**Kick-off: four-axis desktop robot arm with gripper**

Schools and teaching laboratories want to teach robot programming on a machine that sits on a desk and moves real objects. Industrial arms are too heavy, too dangerous and too dear for them. We will supply a complete set: arm, gripper, stand, stop button and mains adapter. We expect to sell 150 a year, as a middle-priced product.

**What it must do**
- Carry 0.5 kg in the gripper anywhere within its reach.
- Reach 450 mm from the column's axis at its widest, and 350 mm when picking from the table.
- Turn at least 130 degrees to each side of straight ahead.
- Move each joint at 40 degrees a second or more.
- Return to a taught point within 2 mm.
- Grip objects up to 70 mm across.

**Where it stands**
- On an ordinary desk in a dry room, within 500 x 500 mm for the foot. It should stand free while it works with the payload.
- A teacher carries it between rooms, so the whole set should stay under 6.5 kg.

**Power, control and safety**
- It runs from a 12 V, 60 W mains adapter with a European two-pin plug.
- The school's PC plans the motion and talks to the arm over CAN, through a nine-pole D-sub. We don't want a control cabinet beside the arm.
- A latching stop button on its own lead removes motor power. The arm must still know its position afterwards.
- When it is stopped or loses power, the arm must not drop on a hand.

**Service**
- A school technician must be able to change a faulty joint with hand tools and no soldering.

Processes, suppliers and construction are open. Please size the joints for the worst pose, and say plainly where a target isn't met.

The designer's answer:

**1. The shoulder sets the size of everything**

I take links of 190 and 220 mm, and 147 mm from wrist to grip. The shoulder leans at most 60 degrees forward, so the widest reach is 190 x sin 60 + 220 + 147 = 532 mm. The shoulder axis is 219 mm above the table. Picking 30 mm above the table, the arm reaches 165 + √(367² - 284²) = 397 mm.

At 532 mm the payload asks 0.5 x 9.81 x 0.532 = 2.6 N m of the shoulder. With the arm's own weight I estimate 8.2 N m, still to be tested.

**2. One joint module, used four times**

- *Motors in the column, with belts to elbow and wrist.* This takes two gearmotors of 0.29 kg off the arm and saves the shoulder about 1.6 N m. It needs belts across moving joints and a different housing at each axis.
- *A motor in every joint.* The shoulder works harder, but housing, gears, shaft and board are designed once. I choose this.

The shoulder module faces outward, and elbow and wrist face back. The hand therefore runs only 3.5 mm beside the column's axis (138.5 - 71 - 71).

**3. A 3:1 gear pair beside a hollow shaft**

The shoulder's gearmotor gives 3.0 N m, so it can't drive the joint directly. A pinion of 16 teeth on a wheel of 48, module 1, triples the torque. It also puts the motor 32 mm off the axis, which leaves the joint's centre free for the cable.

| Axis | Gearbox | Rated / peak, N m | Needed |
|---|---|---|---|
| Base | 139:1 | 6.3 / 10 | acceleration only |
| Shoulder | 189:1 | 8.5 / 13.7 | about 8.2 |
| Elbow | 139:1 | 6.3 / 10 | about 4.2 |
| Wrist | 100:1 | 4.6 / 7.3 | 0.7 for the payload |

Rated torque is motor torque x 3 x 0.95. The peak tooth force is 13.7 / 0.024 = 570 N, so both gears are heat-treated 42CrMo4.

**4. Most of the tooth force stays in metal**

Plastic housings creep, and the gear centres would creep with them. A milled aluminium bridge therefore holds the front shaft bearing and a bearing on the pinion's own journal. Two dowels line it up with the motor plate, so nothing has to be set.

The housing takes the joint's torque at two ears 98 mm apart: 13.7 / 0.098 = 140 N each. The shaft's bearings are 113.5 mm apart. At the base, 8.2 N m of tilt loads each with 8.2 / 0.1135 = 72 N.

**5. Knowing where the arm is**

Encoders on the motors count from a home position. A pin in each wheel meets a tooth of the motor plate 5 degrees outside the working range. The same stop keeps the cable from being wound up. The logic supply stays on after a stop, so the counts survive.

**6. Links as closed tubes**

The modules sit beside the links and twist them with about 2 N m. A flat bar resists that poorly and leaves the cable outside. Aluminium tube of 40 x 15 x 1.5 resists it, hides the cable and has room for a plug coupling.

**7. A foot against tipping**

With payload the moving load shifts the centre of mass by 8.2 / (5.7 x 9.81) = 147 mm.

- *A round plate* helps with its own weight, but still needs a radius of about 160 mm for some margin. In 10 mm aluminium that is 2.2 kg, on a set that is carried between rooms, and a blank of 320 mm to mill.
- *A cross of slotted profile* with a small plate weighs about 1.4 kg. Its four arms reach 320 mm from the column's axis, to the corners of their square.

I choose the cross. Its edges pass 320 x cos 45° = 226 mm from the column's axis on every side. With only 151 mm of beam behind and legs to 208 mm, the edge there would pass at 128 mm, at least 19 mm too near, and the loaded arm would tip backwards. The arms lie 20 mm high on the table, so objects must stand beside them or beyond their ends.

**8. A gripper that can be lifted off**

One small gearmotor with a slip clutch drives one finger at 3:1, and toothed roots turn the other. Its gearbox of 336:1 gives 0.45 N m. The fingers get 0.45 x 3 x 0.9 = 1.22 N m, which gives 1.22 / (2 x 0.086) = 7.1 N at each pad. A faster gearbox of 0.3 N m would give only 4.7 N, which holds 0.3 kg by friction. The bracket hangs on a cleat and is held by two screws.

**9. Boards in the joints, one cable through them**

Each module has a controller with its own motor bridge. A 4.6 mm cable carries power and CAN through the shafts, which have a 9 mm bore.

The stop button's own contact carries the motor current. A supply board in the column adds fuses, soft start and a relay. Its inlet plug has eight poles and every bus plug six, so the supply can't be plugged into the bus. Motors may draw 4.7 A and the logic 0.3 A, which is the adapter's 5 A.

**Making, at 150 sets a year**

- Half shells (1,200) in ABS and output discs (600) in PA6-GF30: one injection mould each. The half shell closes on a copy of itself turned round, so one mould serves all eight; six are then drilled or milled. Both need draft and even walls.
- Saddle, tool pad and gripper bracket: nylon powder printing, since 150 of each don't pay for a mould.
- Stand: sawn and drilled profile. Links: sawn tube, milled from both sides and powder coated.
- Base plate and bridges: milled 6061. Shafts: turned 7075. Joint gears: turned and hobbed.
- Motor plates and fingers: laser cut, then machined.
- Bought: gearmotors, bearings (6902, 6903, 6801), connectors, stop box, adapter and fasteners.

**Assembly and service**

1. Build each drive on its shaft, grease it and try the mesh on the bench.
2. Lay board and drive in one half shell, close it with four screws, and fit the disc.
3. Screw the column to its plate, then fit beam and legs.
4. Build the shoulder on its saddle. Its screws are inside, so it is closed in place.
5. Add upper arm, elbow, forearm and wrist, mating each link's coupling first.
6. Hang and plug the gripper, connect the supply, home the axes and test the stop.

**Check against the brief**

- Payload 0.5 kg: not shown yet. The shoulder has only 4% in hand at rated torque, over an estimated load and without the bearings' friction. The moving parts must be weighed and the shoulder tested; if it falls short, it needs a stronger gearmotor. At a friction of 0.7 the pads hold 2 x 0.7 x 7.1 = 9.9 N, or 0.5 kg with a margin of two. A smoother object of that weight must hang in the hollow of the jaws, hand down.
- Reach 450 and 350 mm: met with the hand stretched out or slanting, 532 and 397 mm, and the pads hold the full 0.5 kg that way. With the hand straight down, as a smooth object of that weight needs, it is only about 380 and 340 mm, which misses both. That stays open: it takes pads with more grip or a stronger gripper motor, unless the buyer accepts the shorter reach, which is still to be asked.
- Turn of 130 degrees: met, 150.
- Speed 40 degrees a second: designed for 45 to 60. The shoulder's motor must hold 4,250 rpm under load, to be tested.
- Return within 2 mm: to be tested. The gear pair's play is 0.06 / 24 x 557 = 1.4 mm at full stretch, and the gearbox adds its own. Gravity takes it up at the level axes but not at the base, which may miss the target unless approached from one side. The PC plans the motion, so the software on the set's disc must bring the base up to every taught point slowly and from the same side, before the hand goes down. That has still to be put in.
- Objects of 70 mm: the opening is met, 86 mm between open pads. At 70 mm the pads lean about 24 degrees, so the hold is to be tested.
- Foot within 500 x 500 mm: met, about 490 x 490 with the arms to the corners. The capped leg and the beam's back take (323 + 30 + 320 + 20) x cos 45°.
- Standing free: met by the sum, to be tested. With payload at full reach 226 - 147 = 79 mm are left to the nearest edge, whichever way the arm points. The empty arm shifts the centre of mass by (8.2 - 2.6) / (5.2 x 9.81) = 110 mm, which leaves 116 mm. Both sums are for steady motion. The foot bears 5.7 x 9.81 x 0.226 = 12.6 N m with the payload and 5.2 x 9.81 x 0.226 = 11.5 without it. The shoulder's peak is 13.7, so the controllers' ramps and current limit must keep it below 11.5.
- Mass under 6.5 kg: met by estimate, 6.0 kg, to be weighed. The arm takes 3.85 kg, the stand with its plate 1.4 kg, the loose parts on the table 0.55 kg and the cables about 0.2 kg.
- 12 V and 60 W: to be tested. The controllers must hold the motors to 4.7 A, since nothing of the adapter's 5 A is left over. The two-pin plug is met, with a Europlug on the adapter's cord.
- CAN and no cabinet: met, with a nine-pole D-sub on the arm's cable, a controller in each joint and the supply board in the column.
- Stop that keeps position: met by the circuit, to be tested.
- No drop: to be tested. There are no brakes. After a stop the motors are shorted, and without supply a resistor loads them, so an outstretched arm should sink slowly. How fast must be worked out from the motors' torque constant and resistance, that resistor and the gears' friction; if a hand below isn't safe, shoulder and elbow need brakes.
- Joint change: met at elbow and wrist, which come off closed; a spare wrist comes with its bus terminator already bridged, as that is a solder jumper. For base or shoulder the shoulder must be opened and pulled off two tight dowels, to be tested.
- Dry rooms: met. Notches and gaps are open, so it suits nothing else.
- Middle price: not costed.

No arm goes to a school before the one-sided approach is in the PC's software and the tests above are passed.

design.py (build123d, millimetres) builds the pieces and their assembly, and ends with product, the parts list, where each made piece names the folder of its shop programs. Its other words: bodies: what moves as one, the first standing still; joins: how the copies of a body hold; joints: a tree, each at 0 in the pose drawn; holds_by: the pair that keeps a setting, or hand, or load; stops: copies that meet at the end of a range; couples: gears, screws, belts and cables; cables: drawn only; order: each copy with the way it comes from, and how far; show: about six seconds of the product at work; beside: lies by the product; yearly: how many are made in a year; spec: the ratings, loads, sizes and flows of such a product; drives: what moves each axis; tools: tool points with their payload. Part 1 of 3:

FILE: design.py
"""Four-axis desktop robot arm with gripper, cross stand, stop box and mains adapter."""
import functools
from math import acos, asin, cos, degrees, pi, radians, sin, tan

from build123d import *


# ---- Axes and pose
UPPER_ARM, FOREARM = 190, 220
SHOULDER_ANGLE, ELBOW_ANGLE, WRIST_ANGLE = -16.5, 129, -25  # from upright, each from the link before
BASE_RANGE, SHOULDER_RANGE, ELBOW_RANGE, WRIST_RANGE = (-150, 150), (-30, 60), (-40, 140), (-130, 130)
HOME_ANGLES = (-155, -35, -45, -135)  # where each axis meets its home stop, 5 degrees outside its range
GRIP_POINT, FINGER_OPENING = 147, 30

# ---- Stand: 20 series profile, slot 6
PROFILE, PROFILE_R, PROFILE_CORE = 20, 1.5, 4.2
SLOT_MOUTH, SLOT_LIP, SLOT_WIDTH, SLOT_DEPTH, SLOT_FLOOR = 6, 2, 11, 6, 5.8
BEAM_BACK, BEAM_LENGTH, LEG_LENGTH, LEG_X, CAP_T = 320, 640, 300, 20, 3
BEAM_BOLT_X, LEG_BOLT_Y, BOLT_SINK_D, BOLT_SINK = 40, 28, 9, 6.5  # bolts from below
LEG_SCREW_Y, WASHER_T = 60, 1
FOOT_WAY_D = 9.5  # the column's screws come out through the beam
PLATE_D, PLATE_T, PLATE_LAND, LAND_INSET = 140, 10, 2, 2
BENCH_X, BENCH_PITCH, BENCH_D = 59, 20, 4.5
LOOP_HOLE_D, LOOP_SLOT = 24, 12  # room for the cable's loop under the column

# ---- Joint module: Z from the rear face to the disc, motor in the +X lobe, board in the -X lobe, seam at Y = 0
DRUM_R, LOBE_R, LOBE_X, CREASE_R, DRUM_L, EDGE_R = 40, 30, 25, 5, 122, 1
WALL, DRAFT, RIB, RIB_DRAFT = 3, 1, 2.3, 0.6
NOTCH_X, NOTCH_W, NOTCH_H = 26, 12, 5
DIMPLE_D, DIMPLE_DEPTH, SPRUE_D = 18, 0.6, 4.5
SEAM_X, SEAM_END, SEAM_SEAT, POCKET_D = 49, 5.5, 7, 6.2
SEAM_BOSS_D, INSERT_BOSS_D, INSERT_CORE = 9.2, 8, 14
TONGUE_T, TONGUE_H, TONGUE_END, TONGUE_PLAY = 1.3, 1.5, 14, 0.15
SIDE_Z = 71  # middle of saddle and tool pad along the drum
SIDE_HOLE_X, SIDE_HOLE_Z, SIDE_BOSS_D, SIDE_BOSS_Y, SIDE_PILOT, CROWN_HOLE_D = 13, 17, 8, 28, 7.5, 16
SADDLE_DOWEL, SADDLE_DOWEL_HOLE = (8, 12), 7.95  # two dowels key the shoulder to its saddle
END_HOLE_X, END_HOLE_Y, NUT_RIB, NUT_RIB_Y, NUT_RIB_H, NUT_CHANNEL = 20.5, 13.5, 3.2, 10, 8, 4.2
NUT_Z, NUT_PINCH = 2.6, 0.08
CLOCK_PIN_D, END_PIN_L, END_PIN_AT = 5, 18, (33, 15)  # two spring pins key a module's rear end to what carries it
SEAT_RIBS, LIP, LIP_T, SEAT_PINCH = 5, 1.3, 1.5, 0.08
BAND_H, BAND_T, BAND_X, PLAY = 3, 1.8, 43, 0.1  # groove of the motor plate
RAIL_Y, RAIL_T = 20.5, 1.8  # groove of the board
SOCKET_Z, SOCKET_L, SOCKET_W, SOCKET_T, SOCKET_FLAT = 22, 42, 21, 6, 39
SOCKET_PITCH, WINDOW_L, WINDOW_W, WINDOW_R = 30, 19, 13, 2.5
PLUG_L, PLUG_W, PLUG_H, PLUG_COLLAR, PLUG_RIB_PITCH, PLUG_CABLES, LEAD_D = 18, 19, 29, 7, 3, 5, 5

# ---- Drive train
REAR_BEARING, FRONT_BEARING, PINION_BEARING = (15, 28, 7), (17, 30, 7), (12, 21, 5)  # 6902, 6903 and 6801: bore, outside, width
RING, PINION_RING = 2.1, 1.45  # radial thickness of a bearing's inner ring
MODULE, PINION_TEETH, WHEEL_TEETH, SHIFT, BACKLASH = 1, 16, 48, 0.3, 0.03  # backlash of each gear; the pair has twice that
MOTOR_X = MODULE * (PINION_TEETH + WHEEL_TEETH) / 2
MOTOR_Z, MOTOR_PLATE_T, GRIP_HOLE_D, GRIP_HOLE_AT = 96.5, 3, 14, (-35, 14)
POST_D, POST_H, POST_Y, POST_SCREW_X, POST_DOWEL_X, LONE_POST_X = 7, 12, 20, 22, 29, -30
DECK_T, DECK_R, BOSS_R, BOSS_BLEND, EAR_T, EAR_END, EAR_HOLE_D = 6.5, 2.5, 18, 3, 5, 51.7, 3.2
DECK_CORNERS = [(44.3, EAR_T / 2), (43, 7.5), (31.5, 24), (19, 24), (-6, 18.5), (-44.3, EAR_T / 2)]
PINION_LIP, PINION_SEAT_Z, POST_THREAD_L, POST_CORE_L, PLATE_DOWEL, PLATE_DOWEL_OUT = 0.8, 112.5, 8, 9.5, (3, 8), 2.5
HOME_PIN_D, HOME_PIN_L, HOME_R, TOOTH_R, TOOTH_HALF_ANGLE = 4, 14, 16.5, 13.5, 18  # pin in the wheel, and the motor plate's tooth that it meets
MOTOR_D, GEARBOX_L, CAN_L, ENCODER_D, ENCODER_L = 36, 38.5, 42.5, 23, 10
MOTOR_PILOT_D, MOTOR_PILOT_L, MOTOR_PCD, MOTOR_THREAD_L = 22, 2, 28, 6
MOTOR_SHAFT_D, MOTOR_SHAFT_L, MOTOR_FLAT, MOTOR_FLAT_L = 8, 20, 3, 15
PINION_FACE, PINION_L, PINION_SHOULDER_D = 10, 16, 14
WHEEL_HUB_D, WHEEL_HUB_L, WHEEL_FACE, WHEEL_COLLAR_D, WHEEL_COLLAR_L = 25, 6.5, 8, 21, 2.5
KEY_W, KEY_L, KEY_DEPTH, KEY_HUB_DEPTH, KEYWAY_W = 5, 12, 3, 2.3, 4.98  # DIN 6885 A, tight (P9) in shaft and wheel
CLIP_D, CLIP_T, CLIP_GROOVE = 16.2, 1, 1.1  # DIN 471 for a 17 shaft
BORE_D, MOUTH_D, REAR_MOUTH_L, FRONT_MOUTH_L = 9, 12, 25, 15
REAR_SHOULDER_D, REAR_SHOULDER_L, WAIST_D, WAIST_END, NECK_D = 16.8, 4, 15, 90, 21
FLANGE_D, FLANGE_T, FLANGE_PCD, SPIGOT_D, FLANGE_PIN_R, FLANGE_PIN_L = 42, 6, 31, 18, 16, 10
PRESS, SLIP, BREAK = 0.012, 0.02, 0.4

# ---- Output disc and links
DISC_GAP, DISC_T = 1.5, 15
DISC_TOP, DISC_RIM, DISC_RIB, DISC_BOSS_D, DISC_PILOT = 3.5, 2.5, 2, 6, 11.5
CHEEK_T, CHEEK_H, CHEEK_PLAY, GUSSET_X, GUSSET_T, GUSSET_Y = 3, 11, 0.15, 16, 3, 34
TUBE_W, TUBE_H, TUBE_WALL, TUBE_END_R, AXIS_HOLE_D, ACCESS_D = 40, 15, 1.5, 37.5, 20, 6.2
LINK_HOLE_X, LINK_HOLE_Y = 34.5, 13.5
END_ACCESS_D, CABLE_SLOT_L = 8, 36
COUPLING, COUPLING_BACK = (25, 10, 9.8), 60  # mated Micro-Fit pair in each link, and its middle from the link's far axis
SADDLE_H, SADDLE_FLOOR = 48.5, 3
PAD_FACE, PAD_W, PAD_H, PAD_R = 45, 50, 42, 3
PAD_GROOVE, PAD_GROOVE_W, PAD_GROOVE_UP = 3.5, 5, 3.5

# ---- Boards
BOARD_T, BOARD_L, BOARD_W, BOARD_X = 1.6, 63, 46, -38.8
BOARD_Z = MOTOR_Z - PLAY - BAND_T - 0.2 - BOARD_L
SUPPLY_L, SUPPLY_W, SUPPLY_Z = 60, 44, 34
FOAM_L, FOAM_W = 20, 12
# Middle of each header on its board
REAR_BUS_AT, TOP_BUS_AT, MOTOR_PLUG_AT, TOOL_PLUG_AT = (5, 2.5), (41, 12), (11, -12), (26, 14)
INLET_AT, OUTLET_AT = (5, 9), (5, -7.5)
PEG_D, PEG_BACK = 3, 0.35  # locating peg of the lying header
INLET_W, INLET_PEG_PITCH, POLE_PITCH = 15.6, 4.7, 3  # Micro-Fit 3.0 2 x 4, with two pegs: the inlet's lead fits no bus header
BUS_PLUG, SIGNAL_PLUG_H, SIGNAL_PLUG_W, SIGNAL_PITCH = (12.6, 7.4, 17.6), 9.8, 5.8, 2.5  # Micro-Fit 3.0 2 x 3; JST XH

# ---- Gripper: X forward from the wrist axis, Z up
BRACKET_T, BRACKET_H, BRACKET_HOLE_Y, BRACKET_STUD_DOWN, BRACKET_HOLE_DOWN = 3, 40, 11, 3.2, 16.8
CORNER_HOLE_D, CORNER_HOLE_Y, CORNER_HOLE_UP = 2.2, 18.5, 15
CLEAT_Z, CLEAT_T, CLEAT_H, CLEAT_W, CLEAT_LIFT, CLEAT_PLAY = 12.5, 3, 2.5, 20, 3.2, 0.3  # the bracket hangs in the pad by a cleat of 45 degrees
SHELF_TOP, SHELF_T, SHELF_W, SHELF_END, LOW_SHELF_T, LOW_SHELF_END = 2.7, 2.5, 48, 77, 3.5, 73
PIVOT_X, FINGER_TOP, FINGER_T, FINGER_PLAY = 63, -2, 8, 0.3
SECTOR_MODULE, SECTOR_TEETH, SECTOR_BACKLASH = 2, 12, 0.25
PIVOT_Y = SECTOR_MODULE * SECTOR_TEETH / 2
FINGER_L, TIP_L, TIP_W, TIP_PAD_L, TIP_PAD_T, TIP_RELIEF = 94, 14, 8, 10, 1.5, 3
WING_BACK, WING_FRONT, WING_Y, JAW_START, JAW_Y = 12, 27, 42, 38, 17
HEEL_FROM, HEEL_TO = 7, 12  # where the open finger's heel lies on the bracket, outward from its pivot
SLEEVE_D, SLEEVE_BORE, PIVOT_PLAY = 6, 3.2, 0.25
GRIP_MODULE, GRIP_PINION_TEETH, GRIP_WHEEL_TEETH, GRIP_BACKLASH = 1, 12, 36, 0.15  # the motor's pinion and the drive sector
GRIP_HUB_D, GRIP_HUB_L, GRIP_FACE, GRIP_PINION_L, GRIP_JOURNAL_D = 9.5, 8.6, 3.4, 16, 9.8
DRIVE_T, DRIVE_HUB_R, DRIVE_SPAN, DRIVE_TURN, DRIVE_BORE = 3, 8.8, 70, -105, 6.1
STEP_X, PIN_D, PIN_R = 9, 2.5, 6
GM_W, GM_H, GM_NOSE, GM_BOX_L, GM_HOLDER_L, GM_CAN_L, GM_CAP_L = 22.5, 18.6, 11, 37, 14, 7, 7
GM_SHAFT_D, GM_SHAFT_FLATS, GM_SHAFT_PLAY, GM_SHAFT_UP, GM_SHAFT_DOWN, GM_HOLE_X, GM_HOLE_Y = 7, 4.8, 0.06, 10, 12, 8, 20.6
GM_NOSE_CUT, GM_COLLAR_D, GM_COLLAR_H, GM_CAN_D, GM_STRAP_W, GM_STRAP_T = 4, 11, 2.5, 20, 8, 1.2

# ---- Things on the table: place, turn and size
STOP_PLACE, STOP_TURN, STOP_L, STOP_W, STOP_SEAM, STOP_H, STOP_TRAVEL = (-225, 72), 15, 72, 68, 32, 60, 4
STOP_SCREW_INSET, STOP_HEAD_R, STOP_FLUTES = 7, 16.5, 18
GLAND_Z, GLAND_L, SPIRAL_TURNS, SPIRAL_PITCH = 21, 30, 9, 7
ADAPTER_PLACE, ADAPTER_TURN, ADAPTER_L, ADAPTER_W, ADAPTER_H = (-50, -196), 114, 138, 50, 31
MAINS_D, MAINS_RELIEF, LOW_VOLT_D, LOW_VOLT_RELIEF = 4.5, 15, 3.5, 12
BARREL_PLACE, BARREL_TURN = (-60, -78), 25
CAN_PLUG_PLACE, CAN_PLUG_TURN, JACK_PLACE, JACK_TURN = (100, 133), 200, (-106, 121), 200
MAINS_PLUG_PLACE = (-120, -163)
SLEEVE_PLACE, SLEEVE_TURN, SLEEVE_SIZE = (148, -134), 29, 127

# ---- Holes
CLEAR = {3: 3.4, 4: 4.5, 5: 5.5}
PILOT_D = 2.3  # for 2.9 tapping screws
SINK_D = {3: 6.8, 4: 9}
NUT_AF, NUT_H = 7, 3.2  # ISO 4032 M4

# ---- Worked out
FRONT_Z = DRUM_L - LIP_T - FRONT_BEARING[2]
WHEEL_L = WHEEL_HUB_L + WHEEL_FACE + WHEEL_COLLAR_L
WHEEL_Z = FRONT_Z - WHEEL_L
KEY_Z = WHEEL_Z + (WHEEL_HUB_L + WHEEL_FACE) / 2
PINION_Z = MOTOR_Z + MOTOR_SHAFT_L - MOTOR_FLAT_L
JOURNAL_L = PINION_Z + PINION_L - PINION_SEAT_Z + PLAY
BRIDGE_Z = MOTOR_Z + MOTOR_PLATE_T
BRIDGE_H = DRUM_L - LIP_T - PLAY - BRIDGE_Z
PLATE_HOLE_R = HOME_R + HOME_PIN_D / 2 + 1
DISC_Z = DRUM_L + DISC_GAP
FACE_Z = DISC_Z + DISC_T
FLANGE_Z = FACE_Z - DISC_TOP - FLANGE_T
COLUMN_Z = PROFILE + PLATE_T + PLATE_LAND
SHOULDER_Z = COLUMN_Z + FACE_Z + SADDLE_H
GEAR_RATIO, GRIP_RATIO = WHEEL_TEETH / PINION_TEETH, GRIP_WHEEL_TEETH / GRIP_PINION_TEETH
GRIP_TIP_D = GRIP_MODULE * (GRIP_PINION_TEETH + 2 + 2 * SHIFT)
FORK_TOP, FORK_BOTTOM = FINGER_TOP + FINGER_PLAY, FINGER_TOP - FINGER_T - FINGER_PLAY
LOW = (Align.CENTER, Align.CENTER, Align.MIN)
HIGH = (Align.CENTER, Align.CENTER, Align.MAX)


def four(x, y):
    return [(x, y), (-x, y), (-x, -y), (x, -y)]


def polar(r, angle):
    return (r * cos(radians(angle)), r * sin(radians(angle)))


LINK_HOLES = four(LINK_HOLE_X, LINK_HOLE_Y)
END_HOLES = four(END_HOLE_X, END_HOLE_Y)
SIDE_HOLES = four(SIDE_HOLE_X, SIDE_HOLE_Z)
FLANGE_HOLES = [polar(FLANGE_PCD / 2, 45 + 90 * k) for k in range(4)]
FLANGE_PINS = [(0, FLANGE_PIN_R), (0, -FLANGE_PIN_R)]
END_PINS = [END_PIN_AT, (-END_PIN_AT[0], -END_PIN_AT[1])]
ARM_PINS = [(UPPER_ARM + x, -y) for x, y in END_PINS]
SADDLE_DOWELS = [(SIDE_HOLE_Z, 0), (-SIDE_HOLE_Z, 0)]
MOTOR_HOLES = [polar(MOTOR_PCD / 2, 45 + 90 * k) for k in range(4)]
POST_SCREWS = [(POST_SCREW_X, POST_Y), (POST_SCREW_X, -POST_Y), (LONE_POST_X, 0)]
POST_DOWELS = [(POST_DOWEL_X, POST_Y), (POST_DOWEL_X, -POST_Y)]
# At its home angle each shaft's keyway stands so far round from the motor, and the pin lies against this side of the tooth
HOME_KEYWAYS = [(90 + HOME_ANGLES[0], 1), (90 + HOME_ANGLES[1], 1), (-HOME_ANGLES[2], -1), (HOME_ANGLES[3] - 90, 1)]
HOME_HOLES = [polar(HOME_R, side * (TOOTH_HALF_ANGLE + degrees(asin(HOME_PIN_D / 2 / HOME_R))) - keyway) for keyway, side in HOME_KEYWAYS]
BEAM_BOLTS = four(BEAM_BOLT_X, PROFILE / 2)
LEG_BOLTS = [(LEG_X, -LEG_BOLT_Y), (LEG_X, LEG_BOLT_Y)]
LEG_SCREWS = [(LEG_X, -LEG_SCREW_Y), (LEG_X, LEG_SCREW_Y)]
BENCH_HOLES = [(x, k * BENCH_PITCH) for x in (-BENCH_X, BENCH_X) for k in (-1, 0, 1)]
BENCH_WAYS = [(-BENCH_X, 0), (BENCH_X, 0)]
SEAM_ZS, SEAM_INSERT_YS = (SEAM_END, DRUM_L - SEAM_END), (0, (EAR_T - SEAT_PINCH / 2) / 2)
SOCKET_ZS = (SOCKET_Z - SOCKET_PITCH / 2, SOCKET_Z + SOCKET_PITCH / 2)
SUPPLY_HOLES = [(SIDE_Z + z - SUPPLY_Z, x) for x, z in SIDE_HOLES]
BRACKET_STUDS, BRACKET_HOLES = ([(y, -down) for y in (BRACKET_HOLE_Y, -BRACKET_HOLE_Y)] for down in (BRACKET_STUD_DOWN, BRACKET_HOLE_DOWN))
SECTOR_PINS = [(PIN_R, 0), (-PIN_R, 0)]
FINGER_PINS = [polar(PIN_R, side - DRIVE_TURN) for side in (0, 180)]
GM_HOLES = [(PIVOT_X + x, GM_HOLE_Y - PIVOT_Y) for x in (-GM_HOLE_X, GM_HOLE_X)]
GM_SOCKET = Plane((-GM_CAN_D / 2 - SIGNAL_PLUG_W / 2, GM_BOX_L - GM_NOSE + GM_HOLDER_L + GM_CAN_L, GM_H / 2), x_dir=(0, 0, 1), z_dir=(0, 1, 0)).location


def level(y):
    """A plane across the half shell at height y, facing the seam; its sketch is drawn in the module's X and Z."""
    return Plane.XZ.offset(-y)


def turned(outline):
    """The solid of revolution about Z of an outline of (radius, z)."""
    with BuildPart() as body:
        with BuildSketch(Plane.XZ):
            with BuildLine():
                Polyline(*outline, close=True)
            make_face()
        revolve(axis=Axis.Z)
    return body.part


# ================================================================ Stand


def slot_outlines(cells):
    """Corner points of the T-slots of a profile that is so many squares wide."""
    half, slope = PROFILE / 2, (SLOT_WIDTH - SLOT_FLOOR) / 2
    side = [(SLOT_MOUTH / 2, half), (SLOT_MOUTH / 2, half - SLOT_LIP), (SLOT_WIDTH / 2, half - SLOT_LIP), (SLOT_WIDTH / 2, half - SLOT_DEPTH + slope), (SLOT_FLOOR / 2, half - SLOT_DEPTH)]
    slot = side + [(-x, y) for x, y in reversed(side)]
    middles = cell_middles(cells)
    return [*([(m + x, s * y) for x, y in slot] for m in middles for s in (1, -1)), [(middles[0] - y, x) for x, y in slot], [(middles[-1] + y, x) for x, y in slot]]


def cell_middles(cells):
    return [(k - (cells - 1) / 2) * PROFILE for k in range(cells)]


def profile_section(cells):
    with BuildSketch() as section:
        RectangleRounded(cells * PROFILE, PROFILE, PROFILE_R)
        for slot in slot_outlines(cells):
            with BuildLine():
                Polyline(*slot, close=True)
            make_face(mode=Mode.SUBTRACT)
        with Locations(*[(m, 0) for m in cell_middles(cells)]):
            Circle(PROFILE_CORE / 2, mode=Mode.SUBTRACT)
        if cells == 2:  # hollow between the two cores
            Polygon((2.4, 8), (-2.4, 8), (-2.4, 5.4), (-4.4, 3.4), (-4.4, -3.4), (-2.4, -5.4), (-2.4, -8), (2.4, -8), (2.4, -5.4), (4.4, -3.4), (4.4, 3.4), (2.4, 5.4), align=None, mode=Mode.SUBTRACT)
    return section.sketch


def stand_bar(cells, start, length, bolts, ways=(), bench=()):
    """A length of profile along X, lying on z = 0, with counterbores for the bolts that come from below."""
    with BuildPart() as bar:
        with BuildSketch(Plane((start, 0, PROFILE / 2), x_dir=(0, 1, 0), z_dir=(1, 0, 0))):
            add(profile_section(cells))
        extrude(amount=length)
        with Locations(*bolts):
            Cylinder(CLEAR[5] / 2, PROFILE, align=LOW, mode=Mode.SUBTRACT)
            Cylinder(BOLT_SINK_D / 2, BOLT_SINK, align=LOW, mode=Mode.SUBTRACT)
        if ways:
            with Locations(*ways):
                Hole(FOOT_WAY_D / 2)
        if bench:  # two screws go through base plate and beam into the bench
            with Locations(*bench):
                Hole(CLEAR[5] / 2)
    return bar.part


def make_beam():
    return stand_bar(2, -BEAM_BACK, BEAM_LENGTH, BEAM_BOLTS, END_HOLES, BENCH_WAYS)


def make_leg():
    return stand_bar(1, PROFILE, LEG_LENGTH, [(LEG_BOLT_Y, 0)])


def lobed(inset=0):
    """The module's outline: a drum with a lobe on each side."""
    with BuildSketch() as outline:
        Circle(DRUM_R - inset)
        with Locations((LOBE_X, 0), (-LOBE_X, 0)):
            Circle(LOBE_R - inset)
        fillet([v for v in outline.vertices() if abs(v.Y) > 1], CREASE_R + inset)
    return outline.sketch


def make_base_plate():
    top = PLATE_T + PLATE_LAND
    with BuildPart() as plate:
        Cylinder(PLATE_D / 2, PLATE_T, align=LOW)
        chamfer(plate.edges().filter_by(GeomType.CIRCLE), BREAK)
        with BuildSketch(Plane.XY.offset(PLATE_T)):  # land under the column
            add(lobed(LAND_INSET))
        extrude(amount=PLATE_LAND)
        with BuildSketch():
            Circle(LOOP_HOLE_D / 2)
            SlotCenterPoint((-NOTCH_X / 2, 0), (-NOTCH_X - 2, 0), LOOP_SLOT)
            with Locations(*BENCH_HOLES):
                Circle(BENCH_D / 2)
            with Locations(*LEG_SCREWS):
                Circle(CLEAR[5] / 2)
            with Locations(*BEAM_BOLTS, *LEG_BOLTS):  # M5
                Circle(5 / 2)
            with Locations(*END_PINS):
                Circle(CLOCK_PIN_D / 2)
        extrude(amount=top, mode=Mode.SUBTRACT)
        with Locations(*[Location((x, y, 0), (180, 0, 0)) for x, y in END_HOLES]):
            CounterSinkHole(CLEAR[4] / 2, SINK_D[4] / 2, top, counter_sink_angle=90)
    return plate.part


# ================================================================ Shells: one moulding, finished in four ways


@functools.cache
def drum(inset=0):
    """The module's skin on the +Y side of the seam, with draft on both end faces."""
    lean = tan(radians(DRAFT))
    with BuildPart() as body:
        with BuildSketch(Plane.XY.offset(-WALL)):
            add(lobed(inset))
        extrude(amount=DRUM_L + 2 * WALL)
        split(bisect_by=Plane((0, DRUM_R, inset), z_dir=(0, -lean, 1)))
        split(bisect_by=Plane((0, 0, DRUM_L - inset), z_dir=(0, -lean, -1)))
        ends = body.faces().sort_by(Axis.Z)
        fillet(ends[0].edges() + ends[-1].edges(), EDGE_R)
        split(bisect_by=Plane((0, 0, 0), z_dir=(0, 1, 0)))
    return body.part


@functools.cache
def shell_ribs():
    """All that stands inside the half shell, drafted toward the seam"""
    groove = (BOARD_X - PLAY, BOARD_X + BOARD_T + PLAY)
    rail_start, trap = BOARD_Z - 0.2, (NUT_AF - NUT_PINCH) / 2
    corner = trap * tan(radians(30))
    with BuildPart() as ribs:
        # cradle of the rear bearing
        with BuildSketch(level(DRUM_R)):
            with Locations((SEAT_RIBS, 0), (-SEAT_RIBS, 0)):
                Rectangle(RIB, 2 * (REAR_BEARING[2] + LIP_T + 0.3))
        extrude(amount=DRUM_R - 3, taper=RIB_DRAFT)
        # cheeks of the two nut traps
        with BuildSketch(level(DRUM_R)):
            with Locations(*[(s * END_HOLE_X + t * (NUT_CHANNEL + NUT_RIB) / 2, 0) for s in (1, -1) for t in (1, -1)]):
                Rectangle(NUT_RIB, 2 * NUT_RIB_H)
        extrude(amount=DRUM_R - NUT_RIB_Y, taper=RIB_DRAFT)
        with BuildSketch():  # each trap has a lead-in, pinches the nut's flats, and ends in a vee that stops it on the screw's axis
            with Locations(*END_HOLES[:2]):
                Polygon((trap + 0.3, -2 * corner), (trap, -corner), (trap, corner), (0, 2 * corner + NUT_PINCH / 2), (-trap, corner), (-trap, -corner), (-trap - 0.3, -2 * corner), align=None)
        extrude(amount=NUT_Z + NUT_H + 0.2, mode=Mode.SUBTRACT)
        # bosses under the crown
        with BuildSketch(level(DRUM_R)):
            with Locations(*[(x, SIDE_Z + z) for x, z in SIDE_HOLES]):
                Circle(SIDE_BOSS_D / 2)
        extrude(amount=DRUM_R - SIDE_BOSS_Y, taper=RIB_DRAFT)
        # bosses of the seam screws: heads in one lobe, inserts in the other
        with BuildSketch(level(LOBE_R)):
            with Locations(*[(-SEAM_X, z) for z in SEAM_ZS]):
                Circle(SEAM_BOSS_D / 2 + 0.3)
            with Locations(*[(SEAM_X, z) for z in SEAM_ZS]):
                Circle(INSERT_BOSS_D / 2 + 0.3)
        extrude(amount=LOBE_R, taper=RIB_DRAFT)
        # rails of the board, and their end stop
        for s in (1, -1):
            for x in (groove[0] - RAIL_T / 2, groove[1] + RAIL_T / 2):
                with BuildSketch(level(LOBE_R)):
                    with Locations((s * x, rail_start - 1)):
                        Rectangle(RAIL_T, MOTOR_Z - rail_start, align=(Align.CENTER, Align.MIN))
                extrude(amount=LOBE_R - RAIL_Y, taper=RIB_DRAFT)
            with BuildSketch(level(LOBE_R)):
                with Locations((s * sum(groove) / 2, rail_start)):
                    Rectangle(groove[1] - groove[0] + 2 * RAIL_T, RAIL_T, align=(Align.CENTER, Align.MAX))
            extrude(amount=LOBE_R - RAIL_Y, taper=RIB_DRAFT)
        # two low bands that steady the motor plate
        for z in (MOTOR_Z - PLAY - BAND_T, MOTOR_Z + MOTOR_PLATE_T + PLAY):
            with BuildSketch(Plane.XY.offset(z)):
                Rectangle(2 * BAND_X, DRUM_R, align=(Align.CENTER, Align.MIN))
                with Locations((0, -BAND_H)):
                    add(lobed(WALL), mode=Mode.SUBTRACT)
            extrude(amount=BAND_T)
        add(drum(WALL / 2), mode=Mode.INTERSECT)
    return ribs.part


@functools.cache
def shell_outside():
    """What the cavity forms: the skin with the pockets of the screw heads and the dimple round the gate."""
    with BuildPart() as dimple:
        with Locations(level(DRUM_R + 1) * Pos(0, DRUM_L / 2)):
            Cone(DIMPLE_D / 2 + 0.5, DIMPLE_D / 2, 4, align=LOW)
            Cone(SPRUE_D / 2, SPRUE_D / 2 + 0.2, 4, align=LOW, mode=Mode.SUBTRACT)
        Cylinder(DRUM_R - DIMPLE_DEPTH, DRUM_L, align=LOW, mode=Mode.SUBTRACT)
    with BuildPart() as outside:
        add(drum())
        add(dimple.part, mode=Mode.SUBTRACT)
        with BuildSketch(level(SEAM_SEAT)):  # elbow and wrist have these pockets too, since all halves are one moulding
            with Locations(*[(-SEAM_X, z) for z in SEAM_ZS]):
                Circle(POCKET_D / 2)
        extrude(amount=-LOBE_R / 2, taper=-RIB_DRAFT, mode=Mode.SUBTRACT)
    return outside.part


@functools.cache
def make_shell():
    """The half shell as moulded. Two of them, one turned half round, close a module."""
    inner_x = LOBE_X + LOBE_R - WALL
    rear, ear = (REAR_BEARING[1] - SEAT_PINCH) / 2, SEAM_INSERT_YS[1]
    with BuildPart() as bridge_seat:  # for the bridge's boss and ears
        with BuildSketch(Plane.XY.offset(BRIDGE_Z + POST_H - 0.5)):
            Circle(BOSS_R + PLAY / 2)
            side = [(inner_x, -ear), (inner_x, ear), (DECK_CORNERS[0][0] + 2, ear), (DECK_CORNERS[0][0] - 1, ear + BOSS_BLEND)]
            Polygon(*side, *[(-x, y) for x, y in reversed(side)], align=None)
        extrude(amount=BRIDGE_H)
        split(bisect_by=Plane((0, FRONT_BEARING[1] / 2, DRUM_L - LIP_T), z_dir=(0, -tan(radians(RIB_DRAFT)), -1)))
    with BuildPart() as room:
        add(drum(WALL))
        add(shell_ribs(), mode=Mode.SUBTRACT)
    with BuildPart() as shell:
        add(shell_outside())
        add(room.part, mode=Mode.SUBTRACT)
        # the halves pinch the rear bearing
        add(turned([(0, -WALL), (rear, -WALL), (rear, REAR_BEARING[2]), (rear - LIP, REAR_BEARING[2]), (rear - LIP, DRUM_L / 4), (0, DRUM_L / 4)]), mode=Mode.SUBTRACT)
        with Locations((0, 0, DRUM_L)):  # the front wall is the lip that keeps the front bearing in the bridge
            Cylinder(FRONT_BEARING[1] / 2 - LIP, 4 * WALL, mode=Mode.SUBTRACT)
        add(bridge_seat.part, mode=Mode.SUBTRACT)
        with BuildSketch(Plane.XY.offset(-WALL)) as notch:  # cable notch
            with Locations((NOTCH_X, 0)):
                Trapezoid(NOTCH_W + 0.5, NOTCH_H, 87, align=(Align.CENTER, Align.MIN))
            fillet(notch.vertices().group_by(Axis.Y)[-1], 1)
        extrude(amount=2 * WALL + 0.5, mode=Mode.SUBTRACT)
        for x, depth in ((-SEAM_X, SEAM_SEAT), (SEAM_X, INSERT_CORE)):  # ways of the seam screws
            with BuildSketch(level(0)):
                with Locations(*[(x, z) for z in SEAM_ZS]):
                    Circle(CLEAR[3] / 2 + 0.1)
            extrude(amount=-depth, taper=RIB_DRAFT, mode=Mode.SUBTRACT)
        for y, z in zip(SEAM_INSERT_YS, SEAM_ZS):  # for M3 inserts
            with BuildSketch(level(y)):
                with Locations((SEAM_X, z)):
                    Circle(4 / 2 + 0.02)
            extrude(amount=-5, taper=RIB_DRAFT, mode=Mode.SUBTRACT)
        with BuildSketch(level(SIDE_BOSS_Y)):
            with Locations(*[(x, SIDE_Z + z) for x, z in SIDE_HOLES]):
                Circle(PILOT_D / 2 + 0.04)
        extrude(amount=-SIDE_PILOT, taper=RIB_DRAFT, mode=Mode.SUBTRACT)
        with Locations((inner_x, 0, DRUM_L / 2)):  # tongue and rebate line the halves up
            Box(TONGUE_T, TONGUE_H, DRUM_L - 2 * TONGUE_END, align=(Align.MIN, Align.MAX, Align.CENTER))
        with Locations((-inner_x, 0, DRUM_L / 2)):
            Box(2 * (TONGUE_T + TONGUE_PLAY), 2 * (TONGUE_H + TONGUE_PLAY), DRUM_L - 2 * (TONGUE_END - TONGUE_PLAY), mode=Mode.SUBTRACT)
    return shell.part


def make_side_shell():
    """Drilled through the crown, for the saddle or the tool pad and for a bus plug to pass"""
    with BuildPart() as shell:
        add(make_shell())
        with BuildSketch(level(DRUM_R + 1)):
            with Locations(*[(x, SIDE_Z + z) for x, z in SIDE_HOLES]):
                Circle(CLEAR[4] / 2)
            with Locations((0, SIDE_Z)):
                Circle(CROWN_HOLE_D / 2)
            with Locations(*[(x, SIDE_Z + z) for z, x in SADDLE_DOWELS]):
                Circle(SADDLE_DOWEL_HOLE / 2)
        extrude(amount=DRUM_R + 1 - SIDE_BOSS_Y, mode=Mode.SUBTRACT)
    return shell.part


@functools.cache
def make_end_shell():
    """Faced and drilled at the rear, for the base plate or the upper arm"""
    with BuildPart() as shell:
        add(make_shell())
        split(bisect_by=Plane.XY)
        with Locations(*END_HOLES[:2]):
            Cylinder(CLEAR[4] / 2, WALL, align=LOW, mode=Mode.SUBTRACT)
        with Locations(END_PIN_AT):
            Cylinder(CLOCK_PIN_D / 2, WALL, align=LOW, mode=Mode.SUBTRACT)
    return shell.part


def make_socket_shell():
    """An end shell with a flat, a window and two holes for the socket."""
    with BuildPart() as shell:
        add(make_end_shell())
        with Locations((0, SOCKET_FLAT, 0)):
            Box(2 * SOCKET_W, WALL, SOCKET_Z + SOCKET_L / 2 + 0.5, align=(Align.CENTER, Align.MIN, Align.MIN), mode=Mode.SUBTRACT)
        with BuildSketch(level(DRUM_R)):
            with Locations((0, SOCKET_Z)):
                RectangleRounded(WINDOW_W, WINDOW_L, WINDOW_R)
            with Locations(*[(0, z) for z in SOCKET_ZS]):
                Circle(CLEAR[3] / 2)
        extrude(amount=2 * WALL, mode=Mode.SUBTRACT)
    return shell.part


# ================================================================ Drive train


def shaft_outline():
    """(radius, z) along the outside of the hollow shaft, from its rear end to its spigot."""
    rear, front, width = (REAR_BEARING[0] + PRESS) / 2, (FRONT_BEARING[0] + PRESS) / 2, REAR_BEARING[2]
    seat, shoulder, waist, flange, spigot = (FRONT_BEARING[0] - SLIP) / 2, REAR_SHOULDER_D / 2, WAIST_D / 2, FLANGE_D / 2, SPIGOT_D / 2 - 0.05
    top = FLANGE_Z + FLANGE_T
    return [
        (rear - BREAK, 0), (rear, BREAK), (rear, width), (shoulder, width), (shoulder, width + REAR_SHOULDER_L), (waist, width + 2 * REAR_SHOULDER_L),
        (waist, WAIST_END), (seat, WAIST_END + 2), (seat, FRONT_Z), (front, FRONT_Z + 0.1), (front, DRUM_L - LIP_T), (NECK_D / 2, DRUM_L - LIP_T), (NECK_D / 2, FLANGE_Z),
        (flange - BREAK, FLANGE_Z), (flange, FLANGE_Z + BREAK), (flange, top - BREAK), (flange - BREAK, top), (spigot, top), (spigot, FACE_Z - BREAK), (spigot - BREAK, FACE_Z),
    ]


def make_shaft():
    bore, mouth = BORE_D / 2, MOUTH_D / 2
    cone = (mouth - bore) / tan(radians(70))
    inside = [(mouth + 0.6, FACE_Z), (mouth, FACE_Z - 1), (mouth, FACE_Z - FRONT_MOUTH_L), (bore, FACE_Z - FRONT_MOUTH_L - cone), (bore, REAR_MOUTH_L + cone), (mouth, REAR_MOUTH_L), (mouth, 1), (mouth + 0.6, 0)]
    with BuildPart() as shaft:
        add(turned(shaft_outline() + inside))
        with BuildSketch(Plane.XY.offset(WHEEL_Z - CLIP_GROOVE)):
            Circle(NECK_D / 2)
            Circle(CLIP_D / 2, mode=Mode.SUBTRACT)
        extrude(amount=CLIP_GROOVE, mode=Mode.SUBTRACT)
        with BuildSketch(Plane.YZ.offset(FRONT_BEARING[0] / 2 - KEY_DEPTH)):
            with Locations((0, KEY_Z)):
                SlotOverall(KEY_L, KEYWAY_W, rotation=90)
        extrude(amount=KEY_DEPTH, mode=Mode.SUBTRACT)
        with Locations(*[(x, y, FLANGE_Z) for x, y in FLANGE_HOLES]):  # M4
            Cylinder(4 / 2, FLANGE_T, align=LOW, mode=Mode.SUBTRACT)
        with Locations(*[(x, y, FLANGE_Z) for x, y in FLANGE_PINS]):  # two spring pins take the torque to the disc
            Cylinder(CLOCK_PIN_D / 2, FLANGE_T, align=LOW, mode=Mode.SUBTRACT)
    return shaft.part


def tooth_flank(module, teeth, shift, backlash, addendum=1):
    """(radius, half angle) at the root, and at the foot, middle and tip of the involute."""
    pitch = module * teeth / 2
    base, root, tip = pitch * cos(radians(20)), pitch + module * (shift - 1.25), pitch + module * (shift + addendum)
    involute = lambda r: tan(acos(base / r)) - acos(base / r)
    half = lambda r: degrees((module * (pi / 2 + 2 * shift * tan(radians(20))) - backlash) / (2 * pitch) + involute(pitch) - involute(r))
    foot = max(base, root + 0.3 * module)
    return [(root, half(foot) + degrees(0.12 * module / root) * (foot > base)), *((r, half(r)) for r in (foot, (foot + tip) / 2, tip))]


def gear_outline(module, teeth, shift, backlash, addendum=1):
    """An involute spur gear of 20 degrees, with a tooth on +X."""
    root, *flank = tooth_flank(module, teeth, shift, backlash, addendum)
    step = 360 / teeth
    with BuildSketch() as gear:
        with BuildLine():
            for k in range(teeth):
                up, down = [polar(r, k * step - a) for r, a in (root, *flank)], [polar(r, k * step + a) for r, a in (root, *flank)]
                for side in (up, down):
                    Line(*side[:2])
                    ThreePointArc(*side[1:])
                ThreePointArc(up[-1], polar(flank[-1][0], k * step), down[-1])
                Line(down[0], polar(root[0], (k + 1) * step - root[1]))
        make_face()
    return gear.sketch


def make_wheel():
    bore = FRONT_BEARING[0] / 2
    with BuildPart() as wheel:
        Cylinder(WHEEL_HUB_D / 2, WHEEL_HUB_L, align=LOW)
        with BuildSketch(Plane.XY.offset(WHEEL_HUB_L)):
            add(gear_outline(MODULE, WHEEL_TEETH, -SHIFT, BACKLASH))
        extrude(amount=WHEEL_FACE)
        with Locations((0, 0, WHEEL_L)):
            Cylinder(WHEEL_COLLAR_D / 2, WHEEL_COLLAR_L, align=HIGH)
        add(turned([(0, 0), (bore + BREAK, 0), (bore, BREAK), (bore, WHEEL_L - BREAK), (bore + BREAK, WHEEL_L), (0, WHEEL_L)]), mode=Mode.SUBTRACT)
        Box(bore + KEY_HUB_DEPTH, KEYWAY_W, WHEEL_L, align=(Align.MIN, Align.CENTER, Align.MIN), mode=Mode.SUBTRACT)
        with Locations(*HOME_HOLES):  # one for each axis; the home pin goes in its own
            Hole(HOME_PIN_D / 2)
    return wheel.part


def pinion_bore():
    """The flat of the motor's shaft carries the torque; retaining compound fills its play."""
    with BuildSketch() as section:
        Circle(MOTOR_SHAFT_D / 2)
        with Locations((MOTOR_FLAT + SLIP, 0)):
            Rectangle(MOTOR_SHAFT_D, MOTOR_SHAFT_D, align=(Align.MIN, Align.CENTER), mode=Mode.SUBTRACT)
    return section.sketch


def make_pinion():
    """It runs between two bearings: the gearbox's, and one on its own journal in the bridge."""
    bore, journal = MOTOR_SHAFT_D / 2, (PINION_BEARING[0] - SLIP) / 2
    with BuildPart() as pinion:
        with BuildSketch():
            add(gear_outline(MODULE, PINION_TEETH, SHIFT, BACKLASH))
        extrude(amount=PINION_FACE)
        Cylinder(PINION_SHOULDER_D / 2, PINION_L - JOURNAL_L, align=LOW)
        Cylinder(journal, PINION_L, align=LOW)
        chamfer(pinion.edges().group_by(Axis.Z)[-1], BREAK)
        extrude(pinion_bore(), amount=PINION_L, mode=Mode.SUBTRACT)
        Cone(bore + BREAK, 0, bore + BREAK, align=LOW, mode=Mode.SUBTRACT)
    return pinion.part


def motor_plate_face(pilot):
    """What the laser cuts: the outline, the way of the home pin with its tooth, the motor's pilot, and two holes to hold it by."""
    with BuildSketch() as face:
        add(lobed(WALL + PLAY))
        with BuildSketch(mode=Mode.SUBTRACT):
            Circle(PLATE_HOLE_R)
            Polygon((0, 0), polar(MOTOR_X, -TOOTH_HALF_ANGLE), polar(MOTOR_X, TOOTH_HALF_ANGLE), align=None, mode=Mode.SUBTRACT)
            Circle(TOOTH_R)
        with Locations((MOTOR_X, 0)):
            Circle(pilot / 2, mode=Mode.SUBTRACT)
        with Locations(GRIP_HOLE_AT, (GRIP_HOLE_AT[0], -GRIP_HOLE_AT[1])):
            Circle(GRIP_HOLE_D / 2, mode=Mode.SUBTRACT)
    return face.sketch


def make_motor_plate():
    """Two dowels put its pilot in line with the pinion's bearing; nothing is left to be set."""
    with BuildPart() as plate:
        extrude(motor_plate_face(MOTOR_PILOT_D), amount=MOTOR_PLATE_T)
        with Locations(*POST_SCREWS, *[(MOTOR_X + x, y) for x, y in MOTOR_HOLES]):
            Hole(CLEAR[3] / 2)
        with Locations(*POST_DOWELS):
            Hole((PLATE_DOWEL[0] + SLIP) / 2)
    return plate.part


def deck_outline():
    """The bridge in plan, with an ear at each end."""
    side = [(EAR_END, EAR_T / 2), *DECK_CORNERS, (-EAR_END, EAR_T / 2)]
    with BuildSketch() as outline:
        Polygon(*side, *[(x, -y) for x, y in reversed(side)], align=None)
        fillet([v for v in outline.vertices() if abs(v.X) < EAR_END - 1], DECK_R)
    return outline.sketch


def boss_outline(length):
    """What stands above the deck: the boss round the front bearing, on a spine of that length."""
    with BuildSketch() as outline:
        Circle(BOSS_R)
        Rectangle(length, EAR_T)
        fillet([v for v in outline.vertices() if abs(v.X) < BOSS_R], BOSS_BLEND)
    return outline.sketch


def post_outlines():
    with BuildSketch() as posts:
        with Locations(*[((POST_SCREW_X + POST_DOWEL_X) / 2, y) for _, y in POST_DOWELS]):
            SlotCenterToCenter(POST_DOWEL_X - POST_SCREW_X, POST_D)
        with Locations((LONE_POST_X, 0)):
            Circle(POST_D / 2)
    return posts.sketch


def make_bearing_bridge():
    """It stands on the motor plate and holds the bearings of wheel and pinion, so that the tooth force stays in metal.
    The two front seam screws clamp its ears between the half shells, which take only the joint's torque, on an arm of 98."""
    front, small = (FRONT_BEARING[1] - PRESS) / 2, (PINION_BEARING[1] - PRESS) / 2
    front_floor, small_floor, small_mouth = FRONT_Z - BRIDGE_Z, PINION_SEAT_Z - BRIDGE_Z, POST_H + DECK_T - BREAK
    front_lip, small_lip = FRONT_BEARING[1] / 2 - LIP, PINION_BEARING[1] / 2 - PINION_LIP
    with BuildPart() as bridge:
        extrude(post_outlines(), amount=POST_H)
        with BuildSketch(Plane.XY.offset(POST_H)):
            add(deck_outline())
        extrude(amount=DECK_T)
        with BuildSketch(Plane.XY.offset(POST_H + DECK_T)):
            add(boss_outline(2 * EAR_END))
        extrude(amount=BRIDGE_H - POST_H - DECK_T)
        add(turned([(0, POST_H), (front_lip, POST_H), (front_lip, front_floor), (front, front_floor), (front, BRIDGE_H - BREAK), (front + BREAK, BRIDGE_H), (0, BRIDGE_H)]), mode=Mode.SUBTRACT)
        with Locations((MOTOR_X, 0)):
            add(turned([(0, POST_H), (small_lip, POST_H), (small_lip, small_floor), (small, small_floor), (small, small_mouth), (small + BRIDGE_H - small_mouth, BRIDGE_H), (0, BRIDGE_H)]), mode=Mode.SUBTRACT)
        with Locations(*POST_DOWELS):
            Hole((PLATE_DOWEL[0] - SLIP) / 2)
        with Locations(*POST_SCREWS):  # M3
            Cylinder(3 / 2, POST_THREAD_L, align=LOW, mode=Mode.SUBTRACT)
            Cylinder(2.5 / 2, POST_CORE_L, align=LOW, mode=Mode.SUBTRACT)
        with Locations(*[level(0) * Pos(x, SEAM_ZS[1] - BRIDGE_Z) for x in (-SEAM_X, SEAM_X)]):
            Cylinder(EAR_HOLE_D / 2, 2 * EAR_T, mode=Mode.SUBTRACT)
    return bridge.part


def make_joint_board():
    with BuildPart() as board:
        Box(BOARD_L, BOARD_W, BOARD_T, align=(Align.MIN, Align.CENTER, Align.MIN))
        with Locations((REAR_BUS_AT[0] - PEG_BACK, REAR_BUS_AT[1])):
            Hole(PEG_D / 2)
    return board.part


def make_supply_board():
    with BuildPart() as board:
        Box(SUPPLY_L, SUPPLY_W, BOARD_T, align=(Align.MIN, Align.CENTER, Align.MIN))
        with Locations(*SUPPLY_HOLES):
            Hole(3.2 / 2)
        with Locations((OUTLET_AT[0] - PEG_BACK, OUTLET_AT[1])):
            Hole(PEG_D / 2)
        with Locations((INLET_AT[0] - PEG_BACK, INLET_AT[1])), GridLocations(0, INLET_PEG_PITCH, 1, 2):
            Hole(PEG_D / 2)
    return board.part


# ================================================================ Discs, links and their seats


@functools.cache
def disc_outside():
    """What the cavity forms: the disc, the cheeks that take the link's torque, and their gussets."""
    cheek = TUBE_W / 2 + CHEEK_PLAY
    with BuildPart() as outside:
        Cylinder(DRUM_R + 1, DISC_T, align=LOW)
        with BuildSketch(Plane.XY.offset(DISC_T)):
            with Locations((0, cheek + CHEEK_T / 2), (0, -cheek - CHEEK_T / 2)):
                Rectangle(2 * DRUM_R, CHEEK_T)
        extrude(amount=CHEEK_H, taper=RIB_DRAFT)
        with BuildPart() as gussets:
            with BuildSketch(Plane.XY.offset(DISC_T)):
                with Locations(*four(GUSSET_X, GUSSET_Y)):
                    Rectangle(GUSSET_T, 2 * (GUSSET_Y - cheek - CHEEK_T / 2))
            extrude(amount=CHEEK_H, taper=RIB_DRAFT)
            with BuildSketch(Plane.YZ):
                Polygon((GUSSET_Y, DISC_T), (cheek + CHEEK_T - 0.5, DISC_T + CHEEK_H - 0.5), (0.5 - cheek - CHEEK_T, DISC_T + CHEEK_H - 0.5), (-GUSSET_Y, DISC_T), align=None)
            extrude(amount=DRUM_R, both=True, mode=Mode.INTERSECT)
        Cone(DRUM_R, DRUM_R - 2 * DISC_T * tan(radians(RIB_DRAFT)), 2 * DISC_T, align=LOW, mode=Mode.INTERSECT)
        with Locations(*[(x, y, DISC_T) for x, y in FLANGE_HOLES]):
            CounterSinkHole(CLEAR[4] / 2, SINK_D[4] / 2, DISC_TOP, counter_sink_angle=90)
        with BuildSketch(Plane.XY.offset(DISC_T)):
            with Locations(*LINK_HOLES):
                Circle(PILOT_D / 2 + 0.07)
        extrude(amount=-DISC_PILOT, taper=RIB_DRAFT, mode=Mode.SUBTRACT)
        with Locations((0, 0, DISC_T)):
            Hole(SPIGOT_D / 2, DISC_TOP)
        with Locations(*[(x, y, DISC_T) for x, y in FLANGE_PINS]):
            Hole(CLOCK_PIN_D / 2, DISC_TOP)
    return outside.part


@functools.cache
def disc_room():
    """What the core forms: the hollow under the disc, between rim, ribs, bosses and the ring round the flange"""
    ceiling, ring = DISC_T - DISC_TOP, FLANGE_D / 2 + 0.5
    flare = ceiling * tan(radians(RIB_DRAFT))
    with BuildPart() as room:
        Cone(DRUM_R - DISC_RIM, DRUM_R - DISC_RIM - flare, ceiling, align=LOW)
        with BuildSketch(Plane.XY.offset(ceiling)):
            with Locations(*LINK_HOLES):
                Circle(DISC_BOSS_D / 2)
        extrude(amount=-ceiling, taper=RIB_DRAFT, mode=Mode.SUBTRACT)
        with BuildPart(mode=Mode.SUBTRACT):
            for angle in (0, 36, 72, 108, 144):
                with BuildSketch(Plane.XY.offset(ceiling)):
                    Rectangle(2 * DRUM_R, DISC_RIB, rotation=angle)
                extrude(amount=1 - ceiling, taper=RIB_DRAFT)
            add(turned([(0, 1), (ring + DISC_RIB - flare, 1), (ring + DISC_RIB, ceiling), (0, ceiling)]))
            Cone(ring + flare, ring, ceiling, align=LOW, mode=Mode.SUBTRACT)
    return room.part


def make_disc():
    with BuildPart() as disc:
        add(disc_outside())
        add(disc_room(), mode=Mode.SUBTRACT)
    return disc.part

def link_outline(length, radius, far_end=None):
    """A link seen along its axes, with round ends; far_end is (middle, radius) if the two differ."""
    middle, far = far_end or (length, radius)
    with BuildSketch() as outline:
        Circle(radius)
        with Locations((middle, 0)):
            Circle(far)
        Rectangle(middle, TUBE_W, align=(Align.MIN, Align.CENTER))
        Rectangle(4 * length, TUBE_W, mode=Mode.INTERSECT)
    return outline.sketch


def link_tube(length, discs, far_end=None):
    """A tube along X with its inner wall on z = 0. At each disc that wall stands out, and is reached through the outer one."""
    with BuildPart() as tube:
        extrude(link_outline(length, DRUM_R, far_end), amount=TUBE_WALL)
        extrude(link_outline(length, TUBE_END_R, far_end), amount=TUBE_H)
        with Locations((0, 0, TUBE_H / 2)):
            Box(4 * length, TUBE_W - 2 * TUBE_WALL, TUBE_H - 2 * TUBE_WALL, mode=Mode.SUBTRACT)
        with Locations((0, 0), (length, 0)):
            Hole(AXIS_HOLE_D / 2)
        with Locations(*[(at + x, y, TUBE_H) for at in discs for x, y in LINK_HOLES]):
            CounterBoreHole(3.2 / 2, ACCESS_D / 2, TUBE_H - TUBE_WALL)  # those at the ends notch the outer wall, at the elbow too, for the driver
        with BuildSketch():  # the cable's coupling goes in by this slot, which the next module covers
            with Locations((length - CABLE_SLOT_L / 2, 0)):
                SlotCenterToCenter(CABLE_SLOT_L, LOOP_SLOT)
        extrude(amount=TUBE_WALL, mode=Mode.SUBTRACT)
    return tube.part


def make_forearm():
    return link_tube(FOREARM, (0, FOREARM))


def make_upper_arm():
    with BuildPart() as tube:
        add(link_tube(UPPER_ARM, (0,), (UPPER_ARM + LOBE_X, LOBE_R)))
        with Locations(*[(UPPER_ARM + x, y, TUBE_H) for x, y in END_HOLES]):
            CounterBoreHole(CLEAR[4] / 2, END_ACCESS_D / 2, TUBE_H - TUBE_WALL)
        with Locations(*ARM_PINS):
            Hole(CLOCK_PIN_D / 2)
    return tube.part


def cradle(block, face):
    """Hollows a block on z = 0 to the drum, whose axis runs along X at height face, and gives it the drum's holes."""
    with BuildPart() as seat:
        add(block)
        with Locations(Plane.YZ * Pos(0, face)):
            Cylinder(DRUM_R, 4 * DRUM_R, mode=Mode.SUBTRACT)
        with Locations(*[Location((z, x, 0), (180, 0, 0)) for x, z in SIDE_HOLES]):  # for M4 inserts
            CounterBoreHole(CLEAR[4] / 2, 5 / 2, 6)
    return seat.part


def make_saddle():
    with BuildPart() as block:
        Cylinder(DRUM_R - 0.3, DISC_T, align=LOW)
        Box(2 * DRUM_R, TUBE_W, DISC_T - 2, align=LOW, mode=Mode.INTERSECT)
        Hole(CROWN_HOLE_D / 2)
        with Locations(*SADDLE_DOWELS):
            Hole(SADDLE_DOWEL_HOLE / 2)
        with Locations(*[(x, y, DISC_T) for x, y in LINK_HOLES]):
            Hole(3.2 / 2)
        with BuildSketch(Plane.XY.offset(SADDLE_FLOOR)):  # the heads lie in bays that are open to the ends
            for x, y in LINK_HOLES:
                SlotCenterPoint((x * 1.2, y), (x, y), ACCESS_D + 0.4)
        extrude(amount=DISC_T, mode=Mode.SUBTRACT)
    return cradle(block.part, SADDLE_H)


def make_tool_pad():
    """Its face lies on z = 0; X runs along the wrist axis."""
    with BuildPart() as block:
        with BuildSketch():
            RectangleRounded(PAD_W, PAD_H, PAD_R)
        extrude(amount=10)
        with Locations(*BRACKET_STUDS, *BRACKET_HOLES):  # for M3 inserts
            Cylinder(4 / 2, 6.5, align=LOW, mode=Mode.SUBTRACT)
        with BuildSketch(Plane.XY.offset(PAD_FACE - DRUM_R - PAD_GROOVE)):  # way of the gripper's lead
            SlotCenterPoint((-PAD_W / 2, PAD_GROOVE_UP), (0, PAD_GROOVE_UP), PAD_GROOVE_W)
        extrude(amount=DISC_T, mode=Mode.SUBTRACT)
        with BuildSketch(Plane.YZ):  # pocket of the bracket's cleat
            top, deep = CLEAT_Z + CLEAT_H + CLEAT_LIFT + CLEAT_PLAY, CLEAT_T + CLEAT_PLAY
            Polygon((CLEAT_Z, 0), (top, 0), (top, deep), (CLEAT_Z - deep, deep), align=None)
        extrude(amount=CLEAT_W / 2 + CLEAT_PLAY, both=True, mode=Mode.SUBTRACT)
    return cradle(block.part, PAD_FACE)


# ================================================================ Gripper


def make_bracket():
    """The gripper comes off as a unit: with its two screws out it is lifted, and drawn off the cleat and the two studs."""
    front = PAD_FACE + BRACKET_T
    with BuildPart() as bracket:
        with BuildSketch(Plane.YZ.offset(PAD_FACE)):
            RectangleRounded(PAD_W - 1, BRACKET_H, PAD_R)
        extrude(amount=BRACKET_T)
        for top, thick, end in ((SHELF_TOP, SHELF_T, SHELF_END), (FORK_BOTTOM, LOW_SHELF_T, LOW_SHELF_END)):
            with BuildSketch(Plane.XY.offset(top)) as shelf:
                Polygon((front, -SHELF_W / 2), (end - 8, -SHELF_W / 2), (end, 8 - SHELF_W / 2), (end, SHELF_W / 2 - 2), (front, SHELF_W / 2), align=None)
                fillet(shelf.vertices().filter_by_position(Axis.X, front + 1, end + 1), 4)
            extrude(amount=-thick)
        with BuildSketch(Plane.XY.offset(FORK_TOP)) as land:  # land under which the fingers run; it stiffens the shelf
            with Locations((front, 0)):
                Rectangle(SHELF_END - front - 2, SHELF_W - 6, align=(Align.MIN, Align.CENTER))
            fillet(land.vertices().group_by(Axis.X)[-1], 8)
        extrude(amount=SHELF_TOP - FORK_TOP)
        with Locations((PIVOT_X, -PIVOT_Y, FORK_TOP)):  # the pinion drops in from above and runs in the lower shelf
            Cylinder(GRIP_TIP_D / 2 + 0.5, DISC_T, align=LOW, mode=Mode.SUBTRACT)
            Cylinder(GRIP_JOURNAL_D / 2, DISC_T, align=HIGH, mode=Mode.SUBTRACT)
        with Locations((PIVOT_X, PIVOT_Y, FORK_TOP)):  # driven finger's pivot: insert above, screw from below
            Cylinder(4 / 2, DISC_T, align=LOW, mode=Mode.SUBTRACT)
        with Locations(Location((PIVOT_X, PIVOT_Y, FORK_BOTTOM - LOW_SHELF_T), (180, 0, 0))):  # sunk, to let the driver past to the bracket's screw
            CounterSinkHole(CLEAR[3] / 2, SINK_D[3] / 2, LOW_SHELF_T, counter_sink_angle=90)
        with Locations(*[Location((x, y, FORK_TOP), (180, 0, 0)) for x, y in GM_HOLES]):  # gearmotor's screws and their access
            CounterSinkHole(CLEAR[3] / 2, SINK_D[3] / 2, SHELF_TOP - FORK_TOP, counter_sink_angle=90)
            Cylinder(SINK_D[3] / 2 + 0.1, DISC_T, align=LOW, mode=Mode.SUBTRACT)
        with BuildSketch(Plane.XZ):  # cleat
            Polygon((PAD_FACE, CLEAT_Z), (PAD_FACE, CLEAT_Z + CLEAT_H), (PAD_FACE - CLEAT_T, CLEAT_Z + CLEAT_H), (PAD_FACE - CLEAT_T, CLEAT_Z - CLEAT_T), align=None)
        extrude(amount=CLEAT_W / 2, both=True)
        with BuildSketch(Plane.YZ.offset(PAD_FACE)):
            with Locations(*BRACKET_HOLES):
                Circle(CLEAR[3] / 2)
            with Locations(*[(y, z) for y in (-CORNER_HOLE_Y, CORNER_HOLE_Y) for z in (CORNER_HOLE_UP, -BRACKET_HOLE_DOWN)]):
                Circle(CORNER_HOLE_D / 2)
            with Locations(*[(y, z - CLEAT_LIFT / 2) for y, z in BRACKET_STUDS]):  # the heads of the upper screws guide it sideways
                SlotCenterToCenter(CLEAT_LIFT, 5.5 + CLEAT_PLAY, rotation=90)
        extrude(amount=BRACKET_T + CLEAT_PLAY, mode=Mode.SUBTRACT)
    return bracket.part


def double_flat(play=0):
    with BuildSketch() as section:
        Circle((GM_SHAFT_D + play) / 2)
        Rectangle(2 * GM_SHAFT_D, GM_SHAFT_FLATS + play, mode=Mode.INTERSECT)
    return section.sketch
